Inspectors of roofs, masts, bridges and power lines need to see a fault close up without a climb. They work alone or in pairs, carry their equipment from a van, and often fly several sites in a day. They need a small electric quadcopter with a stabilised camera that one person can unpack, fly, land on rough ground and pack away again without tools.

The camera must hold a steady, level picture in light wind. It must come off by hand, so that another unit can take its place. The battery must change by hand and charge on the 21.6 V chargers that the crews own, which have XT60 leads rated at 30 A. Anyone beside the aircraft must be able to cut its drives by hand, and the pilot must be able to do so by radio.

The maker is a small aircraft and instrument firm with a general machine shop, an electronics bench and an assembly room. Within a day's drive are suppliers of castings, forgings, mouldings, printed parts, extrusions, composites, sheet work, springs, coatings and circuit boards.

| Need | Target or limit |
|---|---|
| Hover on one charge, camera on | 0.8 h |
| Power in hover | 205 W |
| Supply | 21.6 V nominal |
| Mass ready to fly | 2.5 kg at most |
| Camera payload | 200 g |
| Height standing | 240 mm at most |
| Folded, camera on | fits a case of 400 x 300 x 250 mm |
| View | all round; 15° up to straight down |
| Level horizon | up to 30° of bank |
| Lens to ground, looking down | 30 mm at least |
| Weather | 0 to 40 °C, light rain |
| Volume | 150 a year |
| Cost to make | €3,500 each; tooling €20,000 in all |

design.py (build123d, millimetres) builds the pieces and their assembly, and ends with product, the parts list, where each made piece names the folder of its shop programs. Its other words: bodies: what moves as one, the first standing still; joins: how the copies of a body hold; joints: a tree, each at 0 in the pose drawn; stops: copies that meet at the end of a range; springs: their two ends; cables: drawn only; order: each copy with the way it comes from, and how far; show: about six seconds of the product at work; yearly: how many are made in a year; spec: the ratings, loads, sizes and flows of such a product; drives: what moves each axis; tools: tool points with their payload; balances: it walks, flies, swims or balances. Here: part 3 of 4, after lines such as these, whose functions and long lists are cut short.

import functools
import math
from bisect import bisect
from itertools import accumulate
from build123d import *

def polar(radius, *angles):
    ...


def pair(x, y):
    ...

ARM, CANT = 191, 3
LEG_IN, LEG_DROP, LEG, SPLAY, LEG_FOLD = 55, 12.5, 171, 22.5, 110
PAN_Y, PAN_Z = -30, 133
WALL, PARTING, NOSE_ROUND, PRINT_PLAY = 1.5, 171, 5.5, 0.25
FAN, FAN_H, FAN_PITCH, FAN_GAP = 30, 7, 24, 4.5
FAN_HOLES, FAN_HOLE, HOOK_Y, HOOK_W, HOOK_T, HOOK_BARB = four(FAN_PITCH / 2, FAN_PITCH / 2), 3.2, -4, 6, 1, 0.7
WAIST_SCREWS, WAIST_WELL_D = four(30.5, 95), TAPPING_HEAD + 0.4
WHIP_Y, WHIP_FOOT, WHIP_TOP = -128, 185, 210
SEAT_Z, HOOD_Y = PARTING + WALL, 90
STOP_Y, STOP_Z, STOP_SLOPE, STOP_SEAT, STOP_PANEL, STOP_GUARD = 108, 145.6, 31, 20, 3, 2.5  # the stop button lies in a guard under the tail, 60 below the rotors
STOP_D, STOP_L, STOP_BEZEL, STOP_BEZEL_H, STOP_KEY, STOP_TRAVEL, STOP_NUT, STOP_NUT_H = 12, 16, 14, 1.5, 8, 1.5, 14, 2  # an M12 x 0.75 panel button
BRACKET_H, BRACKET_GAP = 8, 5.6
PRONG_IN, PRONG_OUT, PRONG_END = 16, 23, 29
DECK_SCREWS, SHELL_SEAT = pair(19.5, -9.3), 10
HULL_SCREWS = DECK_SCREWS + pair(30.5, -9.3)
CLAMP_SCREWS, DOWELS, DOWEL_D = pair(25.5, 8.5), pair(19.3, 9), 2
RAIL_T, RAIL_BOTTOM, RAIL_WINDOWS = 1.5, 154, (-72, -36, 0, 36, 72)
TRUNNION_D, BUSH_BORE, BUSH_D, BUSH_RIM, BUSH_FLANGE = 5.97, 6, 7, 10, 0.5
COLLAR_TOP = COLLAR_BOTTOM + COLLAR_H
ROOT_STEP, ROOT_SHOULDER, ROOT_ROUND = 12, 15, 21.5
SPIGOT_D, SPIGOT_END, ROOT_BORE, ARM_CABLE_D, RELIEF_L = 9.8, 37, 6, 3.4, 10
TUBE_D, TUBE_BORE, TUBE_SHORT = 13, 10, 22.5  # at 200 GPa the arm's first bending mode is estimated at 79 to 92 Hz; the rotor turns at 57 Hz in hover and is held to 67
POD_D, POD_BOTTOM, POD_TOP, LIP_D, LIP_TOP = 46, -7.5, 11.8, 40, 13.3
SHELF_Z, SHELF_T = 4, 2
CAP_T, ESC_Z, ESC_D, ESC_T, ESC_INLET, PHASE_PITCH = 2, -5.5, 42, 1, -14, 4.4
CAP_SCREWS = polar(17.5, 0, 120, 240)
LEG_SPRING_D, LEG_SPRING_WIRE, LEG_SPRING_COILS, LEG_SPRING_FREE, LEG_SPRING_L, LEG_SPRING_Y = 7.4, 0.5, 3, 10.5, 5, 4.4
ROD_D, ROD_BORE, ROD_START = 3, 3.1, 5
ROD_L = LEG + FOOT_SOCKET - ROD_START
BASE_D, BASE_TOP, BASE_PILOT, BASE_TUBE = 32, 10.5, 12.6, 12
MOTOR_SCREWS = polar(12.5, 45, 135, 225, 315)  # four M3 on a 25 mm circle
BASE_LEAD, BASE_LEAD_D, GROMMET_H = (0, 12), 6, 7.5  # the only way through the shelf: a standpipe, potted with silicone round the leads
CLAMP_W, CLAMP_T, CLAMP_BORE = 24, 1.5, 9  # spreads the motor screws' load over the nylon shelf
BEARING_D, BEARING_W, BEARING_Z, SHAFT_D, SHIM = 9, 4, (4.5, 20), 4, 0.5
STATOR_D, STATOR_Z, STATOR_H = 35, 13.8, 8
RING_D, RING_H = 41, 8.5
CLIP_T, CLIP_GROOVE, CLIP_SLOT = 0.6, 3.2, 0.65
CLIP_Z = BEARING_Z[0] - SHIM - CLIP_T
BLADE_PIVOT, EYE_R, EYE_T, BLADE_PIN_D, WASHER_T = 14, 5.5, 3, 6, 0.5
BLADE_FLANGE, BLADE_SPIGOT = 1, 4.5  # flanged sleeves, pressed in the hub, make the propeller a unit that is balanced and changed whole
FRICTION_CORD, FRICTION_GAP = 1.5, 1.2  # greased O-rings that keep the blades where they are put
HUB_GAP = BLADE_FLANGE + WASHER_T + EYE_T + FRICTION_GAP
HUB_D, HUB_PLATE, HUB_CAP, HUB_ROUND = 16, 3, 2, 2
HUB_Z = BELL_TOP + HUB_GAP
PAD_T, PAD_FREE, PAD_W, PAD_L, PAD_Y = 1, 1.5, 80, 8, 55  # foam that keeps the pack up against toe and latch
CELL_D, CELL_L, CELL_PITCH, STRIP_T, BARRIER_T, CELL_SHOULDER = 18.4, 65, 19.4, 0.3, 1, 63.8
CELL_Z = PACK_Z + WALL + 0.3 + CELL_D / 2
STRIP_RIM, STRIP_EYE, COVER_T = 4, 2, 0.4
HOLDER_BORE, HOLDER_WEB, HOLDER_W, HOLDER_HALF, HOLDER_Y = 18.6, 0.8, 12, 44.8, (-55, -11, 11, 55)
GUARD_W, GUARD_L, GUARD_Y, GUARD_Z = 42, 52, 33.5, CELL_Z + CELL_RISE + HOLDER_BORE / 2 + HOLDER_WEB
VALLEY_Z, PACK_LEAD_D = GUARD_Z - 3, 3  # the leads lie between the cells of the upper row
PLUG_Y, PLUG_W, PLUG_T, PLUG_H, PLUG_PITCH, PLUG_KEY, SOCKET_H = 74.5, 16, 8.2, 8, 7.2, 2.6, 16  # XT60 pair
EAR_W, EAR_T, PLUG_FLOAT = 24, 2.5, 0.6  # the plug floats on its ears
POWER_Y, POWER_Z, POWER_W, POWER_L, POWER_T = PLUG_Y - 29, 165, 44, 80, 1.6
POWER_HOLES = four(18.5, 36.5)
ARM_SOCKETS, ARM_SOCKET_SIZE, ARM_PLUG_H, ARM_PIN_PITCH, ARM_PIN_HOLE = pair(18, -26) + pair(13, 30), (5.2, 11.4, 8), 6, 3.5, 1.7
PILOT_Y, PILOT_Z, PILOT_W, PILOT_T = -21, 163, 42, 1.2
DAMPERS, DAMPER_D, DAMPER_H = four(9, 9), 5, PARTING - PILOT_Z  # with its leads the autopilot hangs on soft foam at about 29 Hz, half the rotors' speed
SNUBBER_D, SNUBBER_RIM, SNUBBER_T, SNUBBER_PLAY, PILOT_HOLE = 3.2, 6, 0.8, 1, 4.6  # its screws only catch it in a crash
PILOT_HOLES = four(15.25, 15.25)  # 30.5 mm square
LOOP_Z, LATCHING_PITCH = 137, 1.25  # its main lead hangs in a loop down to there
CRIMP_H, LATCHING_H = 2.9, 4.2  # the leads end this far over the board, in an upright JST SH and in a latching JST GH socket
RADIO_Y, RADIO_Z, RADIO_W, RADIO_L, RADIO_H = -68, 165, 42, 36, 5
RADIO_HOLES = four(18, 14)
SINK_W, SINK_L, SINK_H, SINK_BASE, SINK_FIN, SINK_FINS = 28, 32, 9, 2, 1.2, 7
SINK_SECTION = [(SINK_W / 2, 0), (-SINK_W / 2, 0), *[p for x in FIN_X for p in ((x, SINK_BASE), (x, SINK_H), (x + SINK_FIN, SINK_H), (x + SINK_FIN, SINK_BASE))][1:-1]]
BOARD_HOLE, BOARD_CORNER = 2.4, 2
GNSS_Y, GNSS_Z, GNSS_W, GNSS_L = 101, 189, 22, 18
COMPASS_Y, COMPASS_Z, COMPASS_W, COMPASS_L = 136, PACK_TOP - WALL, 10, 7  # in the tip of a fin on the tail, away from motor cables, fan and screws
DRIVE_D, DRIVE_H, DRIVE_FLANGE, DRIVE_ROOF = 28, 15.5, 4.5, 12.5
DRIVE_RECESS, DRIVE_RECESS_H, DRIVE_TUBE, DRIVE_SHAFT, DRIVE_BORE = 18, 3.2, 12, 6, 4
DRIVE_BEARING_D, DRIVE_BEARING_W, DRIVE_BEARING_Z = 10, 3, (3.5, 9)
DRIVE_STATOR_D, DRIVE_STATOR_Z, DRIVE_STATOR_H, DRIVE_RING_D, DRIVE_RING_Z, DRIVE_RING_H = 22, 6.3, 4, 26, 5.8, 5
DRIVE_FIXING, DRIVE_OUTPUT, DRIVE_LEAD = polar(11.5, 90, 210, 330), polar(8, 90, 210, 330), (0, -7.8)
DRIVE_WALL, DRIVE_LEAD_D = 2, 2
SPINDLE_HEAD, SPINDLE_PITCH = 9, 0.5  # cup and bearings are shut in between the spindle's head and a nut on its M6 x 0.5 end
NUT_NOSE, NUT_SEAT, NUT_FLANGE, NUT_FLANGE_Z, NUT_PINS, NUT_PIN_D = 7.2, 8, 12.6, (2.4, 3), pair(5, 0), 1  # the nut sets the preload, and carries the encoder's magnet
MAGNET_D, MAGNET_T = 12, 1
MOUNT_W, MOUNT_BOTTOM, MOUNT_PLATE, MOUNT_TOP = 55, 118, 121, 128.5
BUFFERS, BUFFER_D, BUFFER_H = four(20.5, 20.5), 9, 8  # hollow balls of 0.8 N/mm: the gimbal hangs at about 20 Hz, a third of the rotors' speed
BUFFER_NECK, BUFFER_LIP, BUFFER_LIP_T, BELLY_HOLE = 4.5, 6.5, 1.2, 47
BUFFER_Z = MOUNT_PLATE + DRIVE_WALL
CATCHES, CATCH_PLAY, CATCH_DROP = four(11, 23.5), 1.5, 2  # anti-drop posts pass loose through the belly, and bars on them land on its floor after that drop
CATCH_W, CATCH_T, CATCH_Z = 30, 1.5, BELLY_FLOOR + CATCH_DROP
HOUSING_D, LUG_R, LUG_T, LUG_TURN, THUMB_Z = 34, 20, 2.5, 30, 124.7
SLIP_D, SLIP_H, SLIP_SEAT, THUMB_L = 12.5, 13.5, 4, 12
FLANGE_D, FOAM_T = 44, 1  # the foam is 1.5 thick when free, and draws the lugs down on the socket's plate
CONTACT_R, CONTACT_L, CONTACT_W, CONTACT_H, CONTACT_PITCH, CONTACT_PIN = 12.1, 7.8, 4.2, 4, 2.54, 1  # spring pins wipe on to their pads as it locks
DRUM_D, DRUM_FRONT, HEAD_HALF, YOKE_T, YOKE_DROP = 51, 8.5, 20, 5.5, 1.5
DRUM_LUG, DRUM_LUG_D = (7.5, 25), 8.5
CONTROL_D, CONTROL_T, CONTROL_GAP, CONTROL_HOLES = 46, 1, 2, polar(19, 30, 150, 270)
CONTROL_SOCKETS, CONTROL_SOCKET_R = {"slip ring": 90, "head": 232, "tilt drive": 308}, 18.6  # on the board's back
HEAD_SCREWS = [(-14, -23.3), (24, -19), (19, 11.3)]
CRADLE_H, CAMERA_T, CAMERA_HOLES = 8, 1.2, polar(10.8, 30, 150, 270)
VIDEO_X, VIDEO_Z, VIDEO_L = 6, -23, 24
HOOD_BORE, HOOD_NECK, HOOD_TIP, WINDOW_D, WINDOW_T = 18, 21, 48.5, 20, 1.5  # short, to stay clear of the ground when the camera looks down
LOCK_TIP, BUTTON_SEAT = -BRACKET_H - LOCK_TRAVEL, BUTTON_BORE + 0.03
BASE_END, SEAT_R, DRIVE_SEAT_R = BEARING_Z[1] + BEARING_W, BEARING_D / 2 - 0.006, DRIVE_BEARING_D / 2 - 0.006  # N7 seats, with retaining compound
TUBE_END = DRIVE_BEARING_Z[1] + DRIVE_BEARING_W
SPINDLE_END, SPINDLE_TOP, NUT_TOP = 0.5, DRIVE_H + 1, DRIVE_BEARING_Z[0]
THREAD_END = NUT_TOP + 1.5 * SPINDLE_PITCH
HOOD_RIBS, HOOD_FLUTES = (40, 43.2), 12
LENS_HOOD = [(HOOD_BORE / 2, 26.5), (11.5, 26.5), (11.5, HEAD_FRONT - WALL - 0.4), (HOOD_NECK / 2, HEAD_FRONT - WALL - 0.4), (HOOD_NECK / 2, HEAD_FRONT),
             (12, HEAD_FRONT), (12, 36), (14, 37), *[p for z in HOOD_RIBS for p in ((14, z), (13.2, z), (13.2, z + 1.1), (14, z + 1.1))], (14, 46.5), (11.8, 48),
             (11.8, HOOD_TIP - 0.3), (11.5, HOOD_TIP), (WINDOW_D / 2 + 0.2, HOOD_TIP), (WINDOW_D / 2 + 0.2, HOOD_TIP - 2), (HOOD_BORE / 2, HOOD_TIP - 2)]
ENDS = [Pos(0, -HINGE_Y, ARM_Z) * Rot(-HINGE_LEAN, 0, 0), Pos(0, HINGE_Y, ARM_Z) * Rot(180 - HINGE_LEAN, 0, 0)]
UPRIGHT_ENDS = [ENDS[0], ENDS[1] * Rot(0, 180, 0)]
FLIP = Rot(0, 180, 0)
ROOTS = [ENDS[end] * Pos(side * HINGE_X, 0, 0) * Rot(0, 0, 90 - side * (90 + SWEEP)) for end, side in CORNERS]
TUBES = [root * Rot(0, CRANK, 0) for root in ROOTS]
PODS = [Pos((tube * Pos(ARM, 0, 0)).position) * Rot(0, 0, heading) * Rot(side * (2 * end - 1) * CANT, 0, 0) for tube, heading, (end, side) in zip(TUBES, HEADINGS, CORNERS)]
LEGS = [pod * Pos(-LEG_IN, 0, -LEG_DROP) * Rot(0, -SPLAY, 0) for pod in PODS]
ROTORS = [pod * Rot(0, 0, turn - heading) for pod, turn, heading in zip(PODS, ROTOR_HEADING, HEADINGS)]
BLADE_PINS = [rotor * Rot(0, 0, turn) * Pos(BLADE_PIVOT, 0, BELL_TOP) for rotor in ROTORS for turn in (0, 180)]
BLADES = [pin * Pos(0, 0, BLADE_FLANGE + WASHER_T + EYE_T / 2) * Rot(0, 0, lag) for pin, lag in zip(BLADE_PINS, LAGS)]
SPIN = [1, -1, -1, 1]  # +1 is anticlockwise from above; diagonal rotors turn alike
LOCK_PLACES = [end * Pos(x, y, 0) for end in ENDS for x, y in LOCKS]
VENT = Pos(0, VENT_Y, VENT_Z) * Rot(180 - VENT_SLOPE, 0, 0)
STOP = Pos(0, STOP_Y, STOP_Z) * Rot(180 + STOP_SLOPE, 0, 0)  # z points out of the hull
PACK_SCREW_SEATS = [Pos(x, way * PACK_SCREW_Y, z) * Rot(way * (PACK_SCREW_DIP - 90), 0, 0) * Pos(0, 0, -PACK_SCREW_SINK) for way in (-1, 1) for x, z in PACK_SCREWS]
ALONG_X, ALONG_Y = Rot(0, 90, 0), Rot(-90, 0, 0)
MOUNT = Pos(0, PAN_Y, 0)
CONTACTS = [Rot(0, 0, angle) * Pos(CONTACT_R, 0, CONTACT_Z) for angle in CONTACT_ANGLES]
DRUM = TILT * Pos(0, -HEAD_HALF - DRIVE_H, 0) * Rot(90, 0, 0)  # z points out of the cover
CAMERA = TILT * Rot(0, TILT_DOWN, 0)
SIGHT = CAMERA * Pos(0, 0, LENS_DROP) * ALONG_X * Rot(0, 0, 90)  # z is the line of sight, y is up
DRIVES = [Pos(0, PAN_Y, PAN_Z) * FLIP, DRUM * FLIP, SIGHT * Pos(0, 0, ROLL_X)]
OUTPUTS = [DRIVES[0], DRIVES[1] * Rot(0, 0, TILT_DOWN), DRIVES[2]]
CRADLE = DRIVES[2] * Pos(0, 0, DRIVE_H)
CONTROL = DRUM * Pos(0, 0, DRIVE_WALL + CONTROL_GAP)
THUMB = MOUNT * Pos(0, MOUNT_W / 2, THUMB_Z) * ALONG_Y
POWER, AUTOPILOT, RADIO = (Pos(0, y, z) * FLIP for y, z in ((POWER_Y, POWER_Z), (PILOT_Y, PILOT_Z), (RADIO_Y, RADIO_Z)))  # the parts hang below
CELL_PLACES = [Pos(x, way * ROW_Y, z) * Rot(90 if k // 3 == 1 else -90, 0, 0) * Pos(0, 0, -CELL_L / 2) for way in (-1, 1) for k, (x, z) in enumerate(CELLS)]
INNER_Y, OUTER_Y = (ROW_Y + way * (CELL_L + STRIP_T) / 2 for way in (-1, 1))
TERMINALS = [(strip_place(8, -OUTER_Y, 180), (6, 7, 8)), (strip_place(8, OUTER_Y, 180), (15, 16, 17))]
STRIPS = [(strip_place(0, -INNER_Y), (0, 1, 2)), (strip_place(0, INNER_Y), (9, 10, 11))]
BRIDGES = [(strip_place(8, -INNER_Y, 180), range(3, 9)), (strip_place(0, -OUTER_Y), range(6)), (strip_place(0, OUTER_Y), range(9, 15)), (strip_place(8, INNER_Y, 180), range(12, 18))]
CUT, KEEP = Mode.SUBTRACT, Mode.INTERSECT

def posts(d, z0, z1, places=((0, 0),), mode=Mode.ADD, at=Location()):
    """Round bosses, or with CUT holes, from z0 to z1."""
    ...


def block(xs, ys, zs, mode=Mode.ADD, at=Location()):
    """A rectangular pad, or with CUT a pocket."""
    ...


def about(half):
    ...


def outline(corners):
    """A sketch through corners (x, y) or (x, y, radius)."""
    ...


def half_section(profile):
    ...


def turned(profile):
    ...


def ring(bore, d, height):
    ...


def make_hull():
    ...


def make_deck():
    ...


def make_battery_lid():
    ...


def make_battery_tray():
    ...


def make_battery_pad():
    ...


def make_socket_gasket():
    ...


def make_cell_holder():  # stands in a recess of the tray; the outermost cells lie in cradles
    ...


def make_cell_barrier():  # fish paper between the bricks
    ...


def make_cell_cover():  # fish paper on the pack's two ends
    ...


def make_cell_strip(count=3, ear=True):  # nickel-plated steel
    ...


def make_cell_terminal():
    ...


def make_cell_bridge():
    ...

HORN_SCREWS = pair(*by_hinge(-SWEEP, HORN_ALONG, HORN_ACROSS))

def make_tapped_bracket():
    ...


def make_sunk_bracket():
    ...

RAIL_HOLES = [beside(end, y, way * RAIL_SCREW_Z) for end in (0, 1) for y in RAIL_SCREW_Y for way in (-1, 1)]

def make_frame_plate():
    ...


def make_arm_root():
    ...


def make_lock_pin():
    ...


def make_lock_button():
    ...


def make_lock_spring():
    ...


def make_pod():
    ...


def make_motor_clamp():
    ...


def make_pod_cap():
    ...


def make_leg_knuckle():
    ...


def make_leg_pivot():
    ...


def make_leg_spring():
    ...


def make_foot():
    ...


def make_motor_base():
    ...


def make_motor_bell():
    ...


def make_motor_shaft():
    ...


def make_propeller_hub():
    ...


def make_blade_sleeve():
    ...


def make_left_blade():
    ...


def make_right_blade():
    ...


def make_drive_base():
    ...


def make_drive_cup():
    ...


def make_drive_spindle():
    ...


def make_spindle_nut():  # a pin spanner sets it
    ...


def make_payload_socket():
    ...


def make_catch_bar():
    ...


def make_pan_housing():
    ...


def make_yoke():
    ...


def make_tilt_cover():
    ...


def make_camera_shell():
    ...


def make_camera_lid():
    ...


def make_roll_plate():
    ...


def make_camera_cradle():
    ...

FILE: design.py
def make_lens_hood():
    with BuildPart() as hood:
        revolve(half_section(LENS_HOOD), Axis.Z)
        posts(2, HOOD_RIBS[0] + 0.5, HOOD_RIBS[1] + 0.5, polar(14.4, *range(0, 360, 360 // HOOD_FLUTES)), CUT)
    return hood.part


def make_heat_sink():
    with BuildPart() as sink:
        extrude(outline(SINK_SECTION), SINK_L)
    return sink.part


def board(plan, thickness, holes, *lead_holes):
    with BuildPart() as bare:
        extrude(plan, thickness, dir=(0, 0, 1))
        for d, places in ((BOARD_HOLE, holes), *lead_holes):
            posts(d, 0, thickness, places, CUT)
    return bare.part


def oblong(width, length, radius):
    with BuildSketch() as plan:
        RectangleRounded(width, length, radius)
    return plan.sketch


def disc(d):
    with BuildSketch() as plan:
        Circle(d / 2)
    return plan.sketch


def make_speed_controller():
    return board(disc(ESC_D), ESC_T, CAP_SCREWS)


def make_power_board():
    return board(oblong(POWER_W, POWER_L, BOARD_CORNER), POWER_T, POWER_HOLES, (4.5, pair(PLUG_PITCH / 2, PLUG_Y - POWER_Y)),
                 (ARM_PIN_HOLE, [(x, y + n * ARM_PIN_PITCH) for x, y in ARM_SOCKETS for n in (-1, 0, 1)]))


def make_autopilot():
    return board(oblong(PILOT_W, PILOT_W, BOARD_CORNER), PILOT_T, PILOT_HOLES, (PILOT_HOLE, PILOT_HOLES))


def make_gimbal_board():
    return board(disc(CONTROL_D), CONTROL_T, CONTROL_HOLES)


def make_board_damper():
    with BuildPart() as damper:
        posts(DAMPER_D, 0, DAMPER_H)
    return damper.part


# Bought parts


def socket_screw(head, d, length, key, top):
    with BuildPart() as screw:
        revolve(half_section([(0, -length), (d / 2 - 0.3, -length), (d / 2, 0.3 - length), *head, (0, top)]), Axis.Z)
        with BuildSketch(Plane.XY.offset(top)):
            RegularPolygon(key / 2, 6, major_radius=False)
        extrude(amount=-0.55 * key, mode=CUT)
    return screw.part


def button_screw(d, length):
    radius, high, key = {2.5: (2.35, 1.4, 1.5), 3: (2.85, 1.65, 2)}[d]
    return socket_screw([(d / 2, 0), (radius, 0), (radius, 0.25), (0.82 * radius, 0.6 * high), (0.48 * radius, high)], d, length, key, high)


def sunk_screw(length):
    return socket_screw([(1.5, -1.86), (3.36, 0)], 3, length, 2, 0)


def pan_screw(d, length, radius, high, point):
    with BuildPart() as screw:
        revolve(half_section([(0, -length), (max(d / 2 - point, 0.2), -length), (d / 2, point - length), (d / 2, 0), (radius, 0), (radius, high / 2), (0.62 * radius, high), (0, high)]), Axis.Z)
        for turn in (0, 90):
            block(about(1), about(0.25), (high - 0.9, high), CUT, Rot(0, 0, turn))
    return screw.part


def m2_screw(length):
    return pan_screw(2, length, 2, 1.6, 0.24)


def tapping_screw(length):
    return pan_screw(2.2, length, 2.1, 1.83, 1.76)


def make_thumb_screw():
    with BuildPart() as screw:
        posts(3, -THUMB_L, 0)
        with BuildSketch():
            RegularPolygon(4, 16)
        extrude(amount=3.5)
    return screw.part


def make_clip():
    with BuildPart() as clip:
        posts(7, 0, CLIP_T)
        posts(CLIP_GROOVE, 0, CLIP_T, mode=CUT)
        block((0, 4), about(1.35), (0, CLIP_T), CUT)
    return clip.part


def make_encoder():
    with BuildPart() as encoder:
        add(ring(NUT_SEAT + 0.8, DRIVE_RECESS - 0.1, 1))
        block(about(DRIVE_LEAD_D / 2), (-DRIVE_RECESS, DRIVE_LEAD[1] + DRIVE_LEAD_D / 2), (0, 1), CUT)
    return encoder.part


def o_ring(bore):
    with BuildPart() as cord:
        Torus((bore + FRICTION_CORD) / 2, FRICTION_CORD / 2)
    return cord.part


def wound_stator(d, height, bore, overhang):
    """Twelve teeth on a yoke, each with its coil."""
    yoke, radius = bore / 2 + 0.045 * d, d / 2
    with BuildPart() as stator:
        with BuildSketch():
            Circle(radius)
            Circle(radius - 0.03 * d, mode=CUT)
            with PolarLocations(radius, 12, 15):
                Rectangle(4, 0.04 * d, mode=CUT)
            Circle(yoke)
            with PolarLocations((yoke + radius) / 2 - 0.3, 12):
                Rectangle(radius - yoke, 0.06 * d)
            Circle(bore / 2, mode=CUT)
        extrude(amount=height)
        for angle in range(0, 360, 30):
            with BuildSketch(Plane(Rot(0, 0, angle) * Plane.YZ.offset(yoke + 0.3).location)):
                with Locations((0, height / 2)):
                    RectangleRounded(0.52 * yoke, height + 2 * overhang, overhang)
            extrude(amount=0.94 * radius - yoke - 0.9)
    return stator.part


def magnet_ring(d, height, stator):
    """Fourteen magnets in a steel ring."""
    with BuildPart() as rotor:
        with BuildSketch():
            Circle(d / 2 - 0.024 * d)
            Circle(stator / 2 + 0.3, mode=CUT)
            with PolarLocations(d / 2, 14):
                Rectangle(d / 4, 0.04 * d, mode=CUT)
        extrude(amount=height)
        add(ring(d - 0.048 * d, d, height))
    return rotor.part


def make_fan():
    with BuildPart() as fan:
        extrude(oblong(FAN, FAN, 2), FAN_H)
        posts(FAN - 1.6, 0, FAN_H, mode=CUT)
        posts(FAN_HOLE, 0, FAN_H, FAN_HOLES, CUT)
        posts(14, 0, FAN_H - 0.5)
        for angle in (45, 135):
            block(about(FAN / 2), about(0.7), (0, 1), at=Rot(0, 0, angle))
        for k in range(7):
            block((6, FAN / 2 - 1.6), about(2.8), about(0.3), at=Rot(0, 0, k * 360 / 7) * Pos(0, 0, 4) * Rot(35, 0, 0))
    return fan.part


def make_radio():
    with BuildPart() as radio:
        extrude(oblong(RADIO_W, RADIO_L, BOARD_CORNER), 1.6)
        posts(BOARD_HOLE, 0, 1.6, RADIO_HOLES, CUT)
        block(about(SINK_W / 2 + 0.5), about(RADIO_L / 2 - 1), (1.6, RADIO_H))
    return radio.part


def make_receiver():
    with BuildPart() as receiver:
        block(about(GNSS_W / 2), about(GNSS_L / 2), (-6, -4))
        block(about(GNSS_L / 2 - 0.5), about(GNSS_L / 2 - 0.5), (-4, 0))
    return receiver.part


def xt60_plan(less):
    """Bevelled at its negative end, so that it mates one way only."""
    x, y, key = PLUG_W / 2 - less, PLUG_T / 2 - less, PLUG_KEY - 0.6 * less
    return outline([(-x, -y), (x - key, -y), (x, key - y), (x, y - key), (x - key, y), (-x, y)])


def make_battery_socket():
    with BuildPart() as socket:
        extrude(xt60_plan(0), SOCKET_H)
        extrude(Plane.XY.offset(SOCKET_H) * xt60_plan(1), -7.3, mode=CUT)
        chamfer(socket.faces().sort_by(Axis.Z)[-1].inner_wires()[0].edges(), 0.5)
    return socket.part


def make_battery_plug():
    with BuildPart() as plug:
        extrude(xt60_plan(1.1), -7)
        chamfer(plug.edges().group_by(Axis.Z)[0], 0.6)
        extrude(xt60_plan(0), PLUG_H)
        block(about(EAR_W / 2), about(PLUG_T / 2), (PLUG_H - EAR_T, PLUG_H))
    return plug.part


def make_contact_pads():
    """Both long edges are ramps for the pins."""
    with BuildPart() as pads:
        block(about(CONTACT_L / 2), about(CONTACT_W / 2), (0, CONTACT_H))
        chamfer(pads.edges().filter_by(Axis.X).group_by(Axis.Z)[-1], 1)
    return pads.part


def make_contact_pins():
    """As they stand on their pads, pushed in by 0.7."""
    with BuildPart() as pins:
        block(about(CONTACT_L / 2), about(CONTACT_W / 2), (CONTACT_PIN, CONTACT_PIN + CONTACT_H))
        posts(0.8, 0, CONTACT_PIN, [(k * CONTACT_PITCH, 0) for k in (-1, 0, 1)])
    return pins.part


def make_stop_button():
    with BuildPart() as button:
        posts(STOP_BEZEL, 0, STOP_BEZEL_H)
        chamfer(button.edges().filter_by(GeomType.CIRCLE).sort_by(Axis.Z)[-1], 0.6)
        posts(STOP_D, -STOP_L + 5, 0)
        posts(STOP_D - 2, -STOP_L, 0)
        posts(STOP_KEY + 0.1, -4, STOP_BEZEL_H, mode=CUT)
    return button.part


def make_stop_button_nut():
    with BuildPart() as nut:
        with BuildSketch():
            RegularPolygon(STOP_NUT / 2, 6, major_radius=False)
            Circle(STOP_D / 2, mode=CUT)
        extrude(amount=STOP_NUT_H)
    return nut.part


def make_damper_ball():
    """Each lip is pulled through its plate."""
    half, neck = BUFFER_H / 2, BUFFER_NECK / 2
    end = [(BUFFER_D / 2 - 1.3, half), (neck, half), (neck, half + DRIVE_WALL), (BUFFER_LIP / 2, half + DRIVE_WALL), (neck, half + DRIVE_WALL + BUFFER_LIP_T),
           (neck - 1, half + DRIVE_WALL + BUFFER_LIP_T), (neck - 1, half - 1)]
    other = [(r, -z) for r, z in reversed(end)]
    with BuildPart() as ball:
        with BuildSketch(Plane.XZ):
            with BuildLine():
                Polyline(*end)
                ThreePointArc(end[-1], (BUFFER_D / 2 - 0.7, 0), other[0])
                Polyline(*other)
                ThreePointArc(other[-1], (BUFFER_D / 2, 0), end[0])
            make_face()
        revolve(axis=Axis.Z)
    return ball.part


def receptacle(width, length, height):
    """The fixed half of a connector; a rib in one corner keys it."""
    with BuildPart() as shell:
        block(about(width / 2), about(length / 2), (0, height))
        block(about(width / 2 - 0.7), about(length / 2 - 0.7), (height / 3, height), CUT)
        block((width / 2 - 1.5, width / 2), (length / 2 - 1.5, length / 2), (0, height))
    return shell.part

def plug(width, length, height, grip):
    """The half that goes into it."""
    with BuildPart() as body:
        block(about(width / 2 - 0.7), about(length / 2 - 0.7), (height / 3 + 0.3, height))
        block((width / 2 - 1.5, width / 2), (length / 2 - 1.5, length / 2), (0, height), CUT)
        block(about(width / 2), about(length / 2), (height, height + grip))
    return body.part


def slab(width, length, thickness, chip):
    """A bought board with its largest part."""
    with BuildPart() as module:
        block(about(width / 2), about(length / 2), (0, thickness))
        block(about(width / 4), about(length / 4), (thickness, thickness + chip))
    return module.part


def make_camera():
    with BuildPart() as camera:
        posts(DRIVE_D - 1, 0, CAMERA_T)
        posts(BOARD_HOLE, 0, CAMERA_T, CAMERA_HOLES, CUT)
        posts(14, CAMERA_T, 14)
        posts(16, 14, 37)
        posts(13, 36, 37, mode=CUT)
    return camera.part


if __name__ == "__main__":
    hull, deck, battery_lid, battery_tray = make_hull(), make_deck(), make_battery_lid(), make_battery_tray()
    tapped_bracket, sunk_bracket, frame_plate, arm_root = make_tapped_bracket(), make_sunk_bracket(), make_frame_plate(), make_arm_root()
    lock_pin, lock_button, lock_spring = make_lock_pin(), make_lock_button(), make_lock_spring()
    leg_spring, motor_clamp = make_leg_spring(), make_motor_clamp()
    pod, pod_cap, knuckle, leg_pivot, foot = make_pod(), make_pod_cap(), make_leg_knuckle(), make_leg_pivot(), make_foot()
    motor_base, motor_bell, motor_shaft, hub, blade_sleeve = make_motor_base(), make_motor_bell(), make_motor_shaft(), make_propeller_hub(), make_blade_sleeve()
    drive_base, drive_cup, drive_spindle = make_drive_base(), make_drive_cup(), make_drive_spindle()
    speed_controller, board_damper, cell_strip, cell_bridge = make_speed_controller(), make_board_damper(), make_cell_strip(), make_cell_bridge()
    arm_tube, leg_rod = ring(TUBE_BORE, TUBE_D, ARM - TUBE_SHORT - ROOT_SHOULDER), turned([(0, 0), (ROD_D / 2, 0), (ROD_D / 2, ROD_L), (0, ROD_L)])
    bush = turned([(BUSH_BORE / 2, -BUSH_FLANGE), (BUSH_RIM / 2, -BUSH_FLANGE), (BUSH_RIM / 2, 0), (BUSH_D / 2 + 0.025, 0), (BUSH_D / 2 + 0.025, BRACKET_H - BRACKET_GAP),
                   (BUSH_BORE / 2, BRACKET_H - BRACKET_GAP)])
    dowel = turned([(0, 0), (0.8, 0), (1, 0.2), (1, 7.8), (0.8, 8), (0, 8)])
    motor_stator, motor_magnets = wound_stator(STATOR_D, STATOR_H, BASE_TUBE + 0.05, 1.7), magnet_ring(RING_D, RING_H, STATOR_D)
    drive_stator, drive_magnets = wound_stator(DRIVE_STATOR_D, DRIVE_STATOR_H, DRIVE_TUBE + 0.05, 1.2), magnet_ring(DRIVE_RING_D, DRIVE_RING_H, DRIVE_STATOR_D)
    motor_inner, motor_outer, shim, clip = ring(SHAFT_D, 5.6, BEARING_W), ring(5.9, BEARING_D, BEARING_W), ring(SHAFT_D + 0.1, 5.6, SHIM), make_clip()
    drive_inner, drive_outer = ring(DRIVE_SHAFT, 7.2, DRIVE_BEARING_W), ring(7.5, DRIVE_BEARING_D, DRIVE_BEARING_W)
    encoder, encoder_magnet = make_encoder(), ring(NUT_SEAT, MAGNET_D, MAGNET_T)
    spindle_nut, spindle_shim = make_spindle_nut(), ring(DRIVE_SHAFT + 0.1, NUT_NOSE, DRIVE_ROOF - TUBE_END)
    cell_terminal, cell_cover, catch_bar, contact_pads, contact_pins = make_cell_terminal(), make_cell_cover(), make_catch_bar(), make_contact_pads(), make_contact_pins()
    blade_washer, blade_ring = ring(BLADE_PIN_D + 0.4, 2 * EYE_R, WASHER_T), o_ring(BLADE_PIN_D)
    grommet, lead_sleeve, lead_liner = ring(4.6, BASE_LEAD_D + 0.1, GROMMET_H), ring(2.8, DRIVE_BORE + 0.1, 4), ring(1.6, DRIVE_LEAD_D + 0.04, 1.5)
    relief = ring(ARM_CABLE_D - 0.1, ROOT_BORE + 0.1, RELIEF_L)
    cell = turned([(0, 0), (8.8, 0), (CELL_D / 2, 0.5), (CELL_D / 2, CELL_SHOULDER - 0.5), (8.8, CELL_SHOULDER), (3.3, CELL_SHOULDER), (3.3, CELL_L), (0, CELL_L)])
    cell_holder, cell_ring, battery_pad, snubber_l = make_cell_holder(), ring(9, 18, 0.4), make_battery_pad(), PILOT_T + 2 * SNUBBER_PLAY
    snubber = turned([(1.15, 0), (SNUBBER_D / 2, 0), (SNUBBER_D / 2, snubber_l), (SNUBBER_RIM / 2, snubber_l), (SNUBBER_RIM / 2, snubber_l + SNUBBER_T), (1.15, snubber_l + SNUBBER_T)])
    buffer = make_damper_ball()
    whip = turned([(0, -2), (1.55, -2), (1.55, 6.5), (0.6, 8), (0.6, WHIP_TOP - WHIP_FOOT), (0, WHIP_TOP - WHIP_FOOT)])
    slip_ring = turned([(0, 6), (2.3, 6), (2.3, 0), (SLIP_D / 2, 0), (SLIP_D / 2, SLIP_H), (0, SLIP_H)])
    slip_rotor, window = turned([(0, -6), (1.96, -6), (1.96, 5.8), (0, 5.8)]), turned([(0, 0), (WINDOW_D / 2, 0), (WINDOW_D / 2, WINDOW_T), (0, WINDOW_T)])
    m3x8, m3x12, m25x8, sunk12 = button_screw(3, 8), button_screw(3, 12), button_screw(2.5, 8), sunk_screw(12)
    m2x5, m2x6, m2x12, short_tapping, long_tapping = m2_screw(5), m2_screw(6), m2_screw(12), tapping_screw(6.5), tapping_screw(9.5)
    assembly = Compound(children=[
        Location() * hull,  # Hull-1
        Location() * deck,  # Deck-1
        *[end * tapped_bracket for end in ENDS],  # Tapped bracket
        *[end * FLIP * sunk_bracket for end in ENDS],  # Sunk bracket
        *[end * Pos(x, y, -4) * dowel for end in ENDS for x, y in DOWELS],  # Bracket dowel
        *[end * Pos(x, y, -BRACKET_H) * FLIP * sunk12 for end in ENDS for x, y in CLAMP_SCREWS],  # Bracket screw
        *[end * Pos(x, y, -BRACKET_H) * FLIP * m2x12 for end in ENDS for x, y in HORN_SCREWS],  # Horn screw
        *[Plane.YZ.offset(x).location * frame_plate for x in (-PRONG_OUT - RAIL_T, PRONG_OUT)],  # Frame plate
        *[Pos(way * (PRONG_OUT + RAIL_T), y, z) * Rot(0, way * 90, 0) * m25x8 for way in (-1, 1) for y, z in RAIL_HOLES],  # Frame screw
        *[end * Pos(x, y, SHELL_SEAT) * m3x8 for end in UPRIGHT_ENDS for x, y in DECK_SCREWS],  # Deck screw
        *[end * Pos(x, y, -SHELL_SEAT) * FLIP * m3x8 for end in UPRIGHT_ENDS for x, y in HULL_SCREWS],  # Hull screw
        *[Pos(x, y, PARTING - 3) * FLIP * long_tapping for x, y in WAIST_SCREWS],  # Waist screw
        *[root * turn * Pos(0, 0, BRACKET_GAP) * bush for root in ROOTS for turn in (Location(), FLIP)],  # Hinge bush
        *[place * lock_pin for place in LOCK_PLACES],  # Lock pin
        *[place * Pos(0, 0, LOCK_TIP) * lock_button for place in LOCK_PLACES],  # Lock button
        *[place * Pos(0, 0, COLLAR_TOP) * lock_spring for place in LOCK_PLACES],  # Lock spring
        *[root * arm_root for root in ROOTS],  # Arm root
        *[tube * ALONG_X * Pos(0, 0, SPIGOT_END - RELIEF_L) * relief for tube in TUBES],  # Arm cable sleeve
        *[tube * ALONG_X * Pos(0, 0, ROOT_SHOULDER) * arm_tube for tube in TUBES],  # Arm tube
        *[place * pod for place in PODS],  # Pod
        *[place * pod_cap for place in PODS],  # Pod cap
        *[place * Pos(0, 0, ESC_Z) * speed_controller for place in PODS],  # Speed controller
        *[place * Pos(x, y, POD_BOTTOM) * FLIP * long_tapping for place in PODS for x, y in CAP_SCREWS],  # Cap screw
        *[place * motor_base for place in PODS],  # Motor base
        *[place * Pos(0, 0, SHELF_Z - CLAMP_T) * motor_clamp for place in PODS],  # Motor clamp
        *[place * Pos(x, y, SHELF_Z - CLAMP_T) * FLIP * m3x8 for place in PODS for x, y in MOTOR_SCREWS],  # Motor screw
        *[place * Pos(*BASE_LEAD, SHELF_Z) * grommet for place in PODS],  # Motor grommet
        *[place * Pos(0, 0, STATOR_Z) * motor_stator for place in PODS],  # Motor stator
        *[place * Pos(0, 0, z) * motor_outer for place in PODS for z in BEARING_Z],  # Motor bearing outer
        *[place * Pos(0, 0, z) * motor_inner for place in ROTORS for z in BEARING_Z],  # Motor bearing inner
        *[place * motor_bell for place in ROTORS],  # Motor bell
        *[place * Pos(0, 0, STATOR_Z) * motor_magnets for place in ROTORS],  # Motor magnet ring
        *[place * motor_shaft for place in ROTORS],  # Motor shaft
        *[place * Pos(0, 0, z) * shim for place in ROTORS for z in (BEARING_Z[0] - SHIM, BASE_END)],  # Shaft shim
        *[place * Pos(0, 0, CLIP_Z) * clip for place in ROTORS],  # Shaft clip
        *[place * Pos(0, 0, HUB_Z) * hub for place in ROTORS],  # Propeller hub
        *[place * blade_sleeve for place in BLADE_PINS],  # Blade sleeve
        *[place * Pos(0, 0, BLADE_FLANGE) * blade_washer for place in BLADE_PINS],  # Blade washer
        *[place * Pos(0, 0, HUB_GAP - FRICTION_GAP / 2) * blade_ring for place in BLADE_PINS],  # Blade friction ring
        *[place * Pos(0, 0, HUB_GAP + HUB_PLATE) * m3x12 for place in BLADE_PINS],  # Blade screw
        *[place * make_left_blade() for k, place in enumerate(BLADES) if SPIN[k // 2] > 0],  # Left blade
        *[place * make_right_blade() for k, place in enumerate(BLADES) if SPIN[k // 2] < 0],  # Right blade
        *[leg * knuckle for leg in LEGS],  # Leg knuckle
        *[leg * ALONG_Y * leg_pivot for leg in LEGS],  # Leg pivot
        *[leg * ALONG_Y * Pos(0, 0, LEG_SPRING_Y) * leg_spring for leg in LEGS],  # Leg spring
        *[leg * Pos(0, 0, -ROD_START - ROD_L) * leg_rod for leg in LEGS],  # Leg rod
        *[leg * Pos(0, 0, -LEG) * foot for leg in LEGS],  # Foot
        POWER * make_power_board(),  # Power board-1
        Pos(0, PLUG_Y, POWER_Z) * make_battery_socket(),  # Battery socket-1
        *[POWER * Pos(-x, y, POWER_T) * receptacle(*ARM_SOCKET_SIZE) for x, y in ARM_SOCKETS],  # Arm socket
        *[POWER * Pos(-x, y, POWER_T) * plug(*ARM_SOCKET_SIZE, ARM_PLUG_H) for x, y in ARM_SOCKETS],  # Arm plug
        *[POWER * Pos(x, y, POWER_T) * short_tapping for x, y in POWER_HOLES],  # Power board screw
        AUTOPILOT * make_autopilot(),  # Autopilot-1
        *[Pos(x, PILOT_Y + y, PILOT_Z) * board_damper for x, y in DAMPERS],  # Board damper
        *[AUTOPILOT * Pos(x, y, -SNUBBER_PLAY) * snubber for x, y in PILOT_HOLES],  # Autopilot snubber
        *[AUTOPILOT * Pos(x, y, PILOT_T + SNUBBER_PLAY + SNUBBER_T) * long_tapping for x, y in PILOT_HOLES],  # Autopilot screw
        RADIO * make_radio(),  # Radio-1
        *[RADIO * Pos(x, y, 1.6) * short_tapping for x, y in RADIO_HOLES],  # Radio screw
        RADIO * Pos(0, SINK_L / 2, RADIO_H) * Rot(90, 0, 0) * make_heat_sink(),  # Heat sink-1
        Pos(0, GNSS_Y, GNSS_Z) * make_receiver(),  # Satellite receiver-1
        Pos(0, COMPASS_Y, COMPASS_Z) * FLIP * slab(COMPASS_W, COMPASS_L, 1, 1),  # Compass-1
        Pos(0, WHIP_Y, WHIP_FOOT) * whip,  # Whip aerial-1
        VENT * Pos(0, 0, -FAN_GAP - FAN_H) * make_fan(),  # Fan-1
        STOP * make_stop_button(),  # Stop button-1
        STOP * turned([(0, -4), (STOP_KEY / 2, -4), (STOP_KEY / 2, 0.6), (STOP_KEY / 2 - 0.4, 1), (0, 1)]),  # Stop button key-1
        STOP * Pos(0, 0, -STOP_PANEL - STOP_NUT_H) * make_stop_button_nut(),  # Stop button nut-1
        *[Pos(0, y, SEAT_Z) * battery_pad for y in (-PAD_Y, PAD_Y)],  # Battery pad
        Pos(0, PLUG_Y, SEAT_Z) * make_socket_gasket(),  # Socket gasket-1
        Location() * battery_tray,  # Battery tray-1
        Location() * battery_lid,  # Battery lid-1
        *[seat * long_tapping for seat in PACK_SCREW_SEATS],  # Battery screw
        *[place * cell for place in CELL_PLACES],  # Cell
        *[place * Pos(0, 0, CELL_SHOULDER) * cell_ring for place in CELL_PLACES],  # Cell ring
        *[Pos(0, y, CELL_Z) * Rot(90, 0, 0) * cell_holder for y in HOLDER_Y],  # Cell holder
        Pos(0, BARRIER_T / 2, CELL_Z) * Rot(90, 0, 0) * make_cell_barrier(),  # Cell barrier-1
        *[place * cell_strip for place, _ in STRIPS],  # Cell strip
        *[place * cell_bridge for place, _ in BRIDGES],  # Cell bridge
        *[place * cell_terminal for place, _ in TERMINALS],  # Cell terminal
        *[Pos(0, way * (OUTER_Y + (STRIP_T + COVER_T) / 2) + COVER_T / 2, CELL_Z) * Rot(90, 0, 0) * cell_cover for way in (-1, 1)],  # Cell cover
        Pos(0, GUARD_Y, GUARD_Z) * slab(GUARD_W, GUARD_L, 1.2, 1.2),  # Protection board-1
        Pos(0, PLUG_Y, POWER_Z + SOCKET_H) * make_battery_plug(),  # Battery plug-1
        *[MOUNT * Pos(x, y, BUFFER_Z + BUFFER_H / 2) * buffer for x, y in BUFFERS],  # Gimbal damper
        MOUNT * make_payload_socket(),  # Payload socket-1
        *[MOUNT * Pos(0, 0, CATCH_Z) * Rot(0, 0, turn) * catch_bar for turn in (180, 0)],  # Catch bar
        *[MOUNT * Pos(x, y, CATCH_Z + CATCH_T) * long_tapping for x, y in CATCHES],  # Catch screw
        THUMB * turned([(1.5, -4), (2, -4), (2, 0), (1.5, 0)]),  # Thumb screw insert-1
        THUMB * make_thumb_screw(),  # Thumb screw-1
        MOUNT * make_pan_housing(),  # Pan housing-1
        MOUNT * Pos(0, 0, MOUNT_PLATE - FOAM_T - 0.25) * ring(HOUSING_D + 1, FLANGE_D, FOAM_T + 0.5),  # Foam washer-1
        *[MOUNT * place * Pos(0, 0, -CONTACT_H) * contact_pads for place in CONTACTS],  # Gimbal connector
        *[MOUNT * place * contact_pins for place in CONTACTS],  # Gimbal plug
        MOUNT * Pos(0, 0, PAN_Z + DRIVE_WALL) * slip_ring,  # Slip ring-1
        MOUNT * Pos(0, 0, PAN_Z + DRIVE_WALL) * slip_rotor,  # Slip ring rotor-1
        *[drive * drive_base for drive in DRIVES],  # Drive base
        *[drive * Pos(0, 0, DRIVE_STATOR_Z) * drive_stator for drive in DRIVES],  # Drive stator
        *[drive * Pos(0, 0, z) * drive_outer for drive in DRIVES for z in DRIVE_BEARING_Z],  # Drive bearing outer
        *[drive * Pos(0, 0, z) * drive_inner for drive in OUTPUTS for z in DRIVE_BEARING_Z],  # Drive bearing inner
        *[drive * Pos(*DRIVE_LEAD, DRIVE_RECESS_H) * lead_liner for drive in DRIVES],  # Lead grommet
        *[drive * encoder for drive in DRIVES],  # Encoder
        *[drive * Pos(0, 0, NUT_FLANGE_Z[0] - MAGNET_T) * encoder_magnet for drive in OUTPUTS],  # Encoder magnet
        *[drive * drive_cup for drive in OUTPUTS],  # Drive cup
        *[drive * Pos(0, 0, DRIVE_RING_Z) * drive_magnets for drive in OUTPUTS],  # Drive magnet ring
        *[drive * drive_spindle for drive in OUTPUTS],  # Drive spindle
        *[drive * Pos(0, 0, TUBE_END) * spindle_shim for drive in OUTPUTS],  # Spindle shim
        *[drive * spindle_nut for drive in OUTPUTS],  # Spindle nut
        *[drive * Pos(0, 0, DRIVE_BEARING_Z[1]) * lead_sleeve for drive in OUTPUTS],  # Lead sleeve
        *[drive * Pos(x, y, -DRIVE_WALL) * FLIP * m2x6 for drive in DRIVES for x, y in DRIVE_FIXING],  # Drive screw
        *[drive * Pos(x, y, DRIVE_H + DRIVE_WALL) * m2x5 for drive in OUTPUTS for x, y in DRIVE_OUTPUT],  # Output screw
        Location() * make_yoke(),  # Yoke-1
        CONTROL * make_gimbal_board(),  # Gimbal board-1
        *[CONTROL * Pos(x, y, CONTROL_T) * short_tapping for x, y in CONTROL_HOLES],  # Gimbal board screw
        DRUM * Pos(0, 0, DRUM_FRONT) * make_tilt_cover(),  # Tilt cover-1
        DRUM * Pos(*DRUM_LUG, DRUM_FRONT + 1.8) * short_tapping,  # Cover screw-1
        CAMERA * make_camera_shell(),  # Camera shell-1
        CAMERA * make_camera_lid(),  # Camera lid-1
        *[CAMERA * Pos(x, 2, z) * ALONG_Y * long_tapping for x, z in HEAD_SCREWS],  # Head screw
        CAMERA * Pos(VIDEO_X, 0, VIDEO_Z) * slab(VIDEO_L, 2 * (HEAD_HALF - DRIVE_WALL), 1, 1.5),  # Video board-1
        DRIVES[2] * Pos(0, 0, -DRIVE_WALL) * make_roll_plate(),  # Roll plate-1
        CRADLE * make_camera_cradle(),  # Camera cradle-1
        CRADLE * Pos(0, 0, CRADLE_H) * make_camera(),  # Camera-1
        *[CRADLE * Pos(x, y, CRADLE_H + CAMERA_T) * short_tapping for x, y in CAMERA_HOLES],  # Camera screw
        SIGHT * make_lens_hood(),  # Lens hood-1
        SIGHT * Pos(0, 0, HOOD_TIP - 2) * window,  # Window-1
    ])


def copies(name, k=0, each=1):
    """The copies of a piece that belong to the k-th arm, end or drive."""
    return [f"{name}-{k * each + n + 1}" for n in range(each)]


def one(name, k=0):
    return copies(name, k)[0]


def spot(place, x=0, y=0, z=0):
    return list((place * Pos(x, y, z)).position)


def aim(place, x=0, y=0, z=1):
    return list(((place * Pos(x, y, z)).position - place.position).normalized())


def made(material, finish, **more):
    return {"material": material, "finish": finish, **more}


def bought(name, finish, grams, **more):
    return {"bought": name, "finish": finish, "grams": grams, **more}


def thread(male, d, pitch, z0, z1):
    return [{"male": male, "d": d, "pitch": pitch, "from": [0, 0, z0], "to": [0, 0, z1]}]


def put(names, place=Location(), way=(0, 0, 1), travel=40):
    return {"put": [names] if isinstance(names, str) else names, "from": aim(place, *way), "travel": travel}


def moved(name, place, *moves):
    """A step of several straight moves, from its place outward."""
    return {"put": [name], "path": [list((place * Pos(move)).position - place.position) for move in moves]}


def group(name, first, *steps):
    return {"group": name, "steps": [{"put": [first] if isinstance(first, str) else first}, *steps]}


def cable(d, finish, *stations):
    """Each station: body, place, point, direction."""
    return {"d": d, "finish": finish, "through": [[body, spot(place, *point), aim(place, *way)] for body, place, point, way in stations]}


def leads(d, finishes, across, *stations):
    """Single wires side by side along one way. The row lies along across, and along each new direction among the stations."""
    wires = [[] for _ in finishes]
    for station in stations:
        if len(station) == 3:
            across = station
            continue
        body, place, point, way = station
        for k, wire in enumerate(wires):
            wire.append((body, Pos(Vector(across) * d * 1.05 * (k - (len(wires) - 1) / 2)) * place, point, way))
    return [cable(d, finish, *wire) for finish, wire in zip(finishes, wires) if finish]


def drive_leads(body, k, *stations):
    """Three phases from a gimbal stator, between the leads of its encoder."""
    out = [(body, DRIVES[k], (*DRIVE_LEAD, z), DOWN) for z in (DRIVE_STATOR_Z - 1.2, 0)]
    return leads(0.5, PHASES, aim(DRIVES[k], *RIGHT), *out, *stations) + leads(0.5, [PAIR[0], None, None, None, PAIR[1]], aim(DRIVES[k], *RIGHT), out[1], *stations)


def by_socket(name):
    """x runs out from the tilt axis through that socket of the gimbal board."""
    return DRUM * Rot(0, 0, CONTROL_SOCKETS[name])


def service_loop(name, layer=0):
    """Behind the gimbal board to a window in the yoke, round a loop that lets the board lift off, and into that socket."""
    place, r = by_socket(name), CONTROL_SOCKET_R
    return [aim(place, 0, 1, 0), *run("yoke", place, (13.6, 0, 3 + layer, *RIGHT), (16.3 + layer, 0, 0.3, *DOWN), (16.3 + layer, 0, -9, *DOWN), (19.4, 0, layer - 12.1, *RIGHT),
                                      (22.5 - layer, 0, -9, *UP), (r + 1 - layer, 0, -3.4, -0.5, 0, 1), (r - layer, 0, DRIVE_WALL + CONTROL_GAP - CRIMP_H, *UP))]


def tilt_way(layer):
    """From inside the head, loose through the tilt spindle, to the gimbal board, in one of two layers."""
    y = -15.5 + layer
    return [aim(CAMERA, *RIGHT), *run("head", CAMERA, (0, y, -13.5, *UP), (0, y, -3.6, *UP), (0, -HEAD_HALF + 1, layer, *FORE)),
            aim(by_socket("head"), 0, 1, 0), *run("yoke", by_socket("head"), (-layer, 0, -1, *UP), (3.5, 0, 3 + layer, *RIGHT)), *service_loop("head", layer)]


def run(body, place, *points):
    return [(body, place, point[:3], point[3:]) for point in points]


def pack_lead(finish, *points):
    return cable(PACK_LEAD_D, finish, *run("frame", WORLD, *points))


def under_guard(x, way):
    """A battery lead's last run, from the front (1) or from behind (-1), to the underside of the protection board."""
    edge = GUARD_Y - way * GUARD_L / 2
    return (x, edge + way * 2, VALLEY_Z, 0, way, 0), (x, edge + way * 12, GUARD_Z - PACK_LEAD_D / 2, 0, way, 0.2)


def mouth(place, socket, thickness, way, pin=1):
    """Where a pair of wires leaves (DOWN) or enters (UP) that pin and the next of a latching socket under a board."""
    middle, turn, ways = socket
    row = place * Pos(middle) * Rot(0, 0, turn)
    return aim(row, *RIGHT), ("frame", WORLD, spot(row, (pin - ways / 2) * LATCHING_PITCH, 0, thickness + LATCHING_H), way)


GREY, PALE, ANODISED, BLACK = "#56544f plastic", "#c9c5c5 plastic", "#4c4b48 anodised", "black plastic"
ALLOY, STRONG_ALLOY, STAINLESS = "aluminium 6061-T6", "aluminium 7075-T6", "stainless steel 303"
UP, DOWN, WORLD = (0, 0, 1), (0, 0, -1), Location()
PAIR, SIGNALS, PHASES = ["red rubber", "black rubber"], ["white rubber", "green rubber"], ["yellow rubber", "blue rubber", "white rubber"]
NAMES = ["front left", "front right", "rear left", "rear right"]
AXES = [("pan", "frame", "yoke"), ("tilt", "yoke", "head"), ("roll", "head", "camera")]
BLADE_COPIES = [f"{'Left' if SPIN[k // 2] > 0 else 'Right'} blade-{k // 4 * 2 + k % 2 + 1}" for k in range(8)]

pieces = {
    "Hull": made("PA12", GREY), "Deck": made("PA12", GREY), "Pod": made("PA12", GREY), "Pod cap": made("PA12", PALE), "Leg knuckle": made(STRONG_ALLOY, ANODISED),
    "Battery lid": made("PA12", "#7d7a7b plastic"), "Battery tray": made("PA12", GREY),
    "Payload socket": made("PA12", "#393836 plastic"), "Pan housing": made("PA12", GREY), "Yoke": made("PA12", GREY), "Tilt cover": made("PA12", GREY),
    "Camera shell": made("PA12", GREY), "Camera lid": made("PA12", GREY), "Camera cradle": made("PA12", BLACK),
    "Tapped bracket": made(STRONG_ALLOY, ANODISED), "Sunk bracket": made(STRONG_ALLOY, ANODISED), "Arm root": made(STRONG_ALLOY, ANODISED),
    "Frame plate": made(STRONG_ALLOY, "aluminium"), "Roll plate": made(ALLOY, "aluminium"), "Heat sink": made("aluminium 6063-T6", "aluminium"),
    "Lock pin": made("stainless steel 420", "stainless steel"), "Lock button": made(STAINLESS, "stainless steel"),
    "Lock spring": made("stainless steel 304", "stainless steel"), "Leg pivot": made(STAINLESS, "stainless steel"), "Foot": made("rubber EPDM", "black rubber"),
    "Leg spring": made("stainless steel 304", "stainless steel"), "Motor clamp": made(ALLOY, "aluminium"),
    "Motor base": made(ALLOY, "aluminium"), "Motor bell": made(STRONG_ALLOY, ANODISED), "Motor shaft": made("stainless steel 420", "stainless steel"),
    "Propeller hub": made(ALLOY, "#343332 anodised"), "Blade sleeve": made(STAINLESS, "stainless steel"),
    "Left blade": made("PA6-GF30", "#77737a plastic"), "Right blade": made("PA6-GF30", "#77737a plastic"),
    "Drive base": made(ALLOY, "aluminium"), "Drive cup": made(ALLOY, "aluminium"), "Lens hood": made("PA12", "#343332 plastic"), "Catch bar": made(ALLOY, "aluminium"),
    "Drive spindle": made(STAINLESS, "stainless steel", threads=thread(True, DRIVE_SHAFT, SPINDLE_PITCH, SPINDLE_END, THREAD_END)),
    "Spindle nut": made(STRONG_ALLOY, "aluminium", threads=thread(False, DRIVE_SHAFT, SPINDLE_PITCH, SPINDLE_END, NUT_TOP)),
    "Cell terminal": made("steel DC01", "nickel"), "Cell cover": made("card", "card"),
    "Cell strip": made("steel DC01", "nickel"), "Cell bridge": made("steel DC01", "nickel"), "Cell holder": made("PA12", BLACK), "Cell barrier": made("card", "card"),
    "Board damper": made("foam", "black rubber"), "Battery pad": made("foam", "black rubber"), "Socket gasket": made("foam", "black rubber"),
    "Speed controller": made("FR4", "green plastic"), "Power board": made("FR4", "green plastic"), "Autopilot": made("FR4", "green plastic"), "Gimbal board": made("FR4", "green plastic"),
}
for name, piece in pieces.items():
    piece["folder"] = name.lower().replace(" ", "_")
pieces |= {name: {"bought": standard} for standard, names in {
    "ISO7380 M3x8": ["Deck screw", "Hull screw", "Motor screw"], "ISO7380 M3x12": ["Blade screw"], "ISO7380 M2.5x8": ["Frame screw"],
    "ISO10642 M3x12": ["Bracket screw"], "ISO7045 M2x12": ["Horn screw"], "ISO7045 M2x5": ["Output screw"], "ISO7045 M2x6": ["Drive screw"],
    "TAPPING 2.2x6.5": ["Power board screw", "Radio screw", "Gimbal board screw", "Cover screw", "Camera screw"],
    "TAPPING 2.2x9.5": ["Waist screw", "Cap screw", "Autopilot screw", "Head screw", "Battery screw", "Catch screw"], "ISO2338 2x8": ["Bracket dowel"], "INSERT M3x4": ["Thumb screw insert"],
    "BEARING 684": ["Motor bearing inner", "Motor bearing outer"], "DIN6799 3.2": ["Shaft clip"], "ORING 6x1.5": ["Blade friction ring"],
}.items() for name in names}
for name in ("Deck screw", "Hull screw", "Horn screw"):  # A4, which is not magnetic
    pieces[name]["finish"] = "stainless steel"
BUTTON_UNIT = "latching push button switch 12 mm, IP67, 30 V 1 A, with a red and green ring lamp"
LIFT_MOTOR, GIMBAL_MOTOR = "frameless brushless motor 3508, 12N14P, 280 rpm/V, 21.6 V 150 W", "frameless brushless gimbal motor 2204, 12N14P, 12 V 4 W"
pieces |= {
    "Arm tube": bought("high-modulus carbon fibre tube 13 x 10 x 153.5, 200 GPa", "#5e5b55 plastic", 13.3, material="carbon fibre"),
    "Leg rod": bought("pultruded carbon fibre rod 3 x 168", "#4a4846 plastic", 1.9, material="carbon fibre"),
    "Hinge bush": bought("flanged plain bearing of PTFE-lined bronze 6 x 7 x 3", "bronze", 0.4, material="phosphor bronze"),
    "Motor stator": bought(LIFT_MOTOR, "copper", 40), "Motor magnet ring": bought(LIFT_MOTOR, "steel", 19),

    "Drive stator": bought(GIMBAL_MOTOR, "copper", 7), "Drive magnet ring": bought(GIMBAL_MOTOR, "steel", 4.5),
    "Drive bearing inner": bought("ball bearing MR106ZZ 6 x 10 x 3", "stainless steel", 0.3), "Drive bearing outer": bought("ball bearing MR106ZZ 6 x 10 x 3", "stainless steel", 0.5),
    "Encoder": bought("off-axis magnetic encoder board, 14 bit, 3.3 V", "green plastic", 0.6), "Encoder magnet": bought("encoder ring magnet 8 x 12 x 1", "nickel", 0.45),
    "Slip ring": bought("capsule slip ring 12.5 x 19.5, 12 ways, 2 A", BLACK, 4), "Slip ring rotor": bought("capsule slip ring 12.5 x 19.5, 12 ways, 2 A", "brass", 1),
    "Shaft shim": bought("shim ring 4 x 5.6 x 0.5", "stainless steel", 0.05, material="stainless steel 304"),
    "Motor grommet": bought("silicone grommet sleeve 4.6 x 6 x 7.5", "black rubber", 0.11, material="silicone"),
    "Arm cable sleeve": bought("silicone strain relief sleeve 3.3 x 6 x 10", "black rubber", 0.25, material="silicone"),
    "Lead sleeve": bought("silicone lead liner 2.8 x 4 x 4", "black rubber", 0.05, material="silicone"),
    "Lead grommet": bought("silicone grommet sleeve 1.6 x 2 x 1.5", "black rubber", 0.01, material="silicone"),
    "Blade washer": bought("PTFE washer 6.4 x 11 x 0.5", "white plastic", 0.1, material="PTFE"),
    "Cell": bought("lithium-ion cell 18650, 3.6 V 3 Ah, in a nickel-plated steel can", "#4f7f6a plastic", 46, material="steel DC01"),
    "Cell ring": bought("self-adhesive insulating ring of fish paper 9 x 18 x 0.4", "#4f7f6a paint", 0.08, material="card"),
    "Autopilot snubber": bought("nylon shoulder washer 2.3 x 3.2 x 4, flange 6", "white plastic", 0.04, material="PA6"),
    "Protection board": bought("6S lithium-ion protection board 21.6 V 40 A with fuse, balancer and thermistor", "green plastic", 14),
    "Battery plug": bought("XT60 connector with panel ears, female, 30 A", "yellow plastic", 4), "Battery socket": bought("XT60PB connector, male, 30 A", "yellow plastic", 4),
    "Arm socket": bought("keyed power connector, 3 ways at 3.5 mm, 15 A, board socket", "yellow plastic", 1.2),
    "Arm plug": bought("keyed power connector, 3 ways at 3.5 mm, 15 A, right-angle plug", "yellow plastic", 1.5),
    "Gimbal connector": bought("spring-pin connector, 3 ways at 2.54 mm, 2 A, target pads", "gold", 0.3),
    "Gimbal plug": bought("spring-pin connector, 3 ways at 2.54 mm, 2 A, pins", BLACK, 0.4),
    "Foam washer": bought("self-adhesive foam washer 35 x 44 x 1.5", "black rubber", 0.2, material="foam"),
    "Radio": bought("digital data and video radio module 5 V 3 W", "tin", 18), "Whip aerial": bought("whip aerial with coaxial lead", "#6a6866 plastic", 1),
    "Satellite receiver": bought("GNSS receiver module with patch aerial 5 V 0.2 W", "#c9b79a plastic", 8),
    "Compass": bought("three-axis magnetometer module, I2C, 3.3 V 0.01 W", "green plastic", 0.4),
    "Fan": bought("fan 30 x 30 x 7, 5 V 0.6 W", BLACK, 6, material="PBT-GF30"),
    "Camera": bought("global-shutter camera module 720p with lens and gyro 5 V 1 W", BLACK, 22), "Video board": bought("video encoder module 5 V 1 W", "green plastic", 4),
    "Window": bought("optical glass window 20 x 1.5", "clear", 1.2, material="glass"),
    "Gimbal damper": bought("hollow silicone damping ball 9 x 8, pull-through, 0.8 N/mm", "black rubber", 0.3, material="silicone"),
    "Thumb screw": bought("knurled thumb screw M3 x 12", "stainless steel", 1.8, threads=thread(True, 3, 0.5, 0, -THUMB_L)),
    "Stop button": bought(BUTTON_UNIT, "#343332 anodised", 3, threads=thread(True, STOP_D, 0.75, 0, 5 - STOP_L)), "Stop button key": bought(BUTTON_UNIT, "#c0281e plastic", 0.5),
    "Stop button nut": bought("aluminium panel nut M12 x 0.75, 14 across flats", "aluminium", 0.3, material=ALLOY, threads=thread(False, STOP_D, 0.75, 0, STOP_NUT_H)),
    "Spindle shim": bought("shim ring 6 x 7.2 x 0.5", "stainless steel", 0.05, material="stainless steel 304"),
}

# Every screw in metal is set with thread locker. A jig gives each pod its cant while the tube's epoxy cures.
bodies = {"frame": ["Hull-1"]}
joins, joints, stops, springs, drives, cables, order = [], [], [], [], [], [], []
STOWED = []  # for each arm: the rotor turned and the blades folded, so that they lie along the fuselage
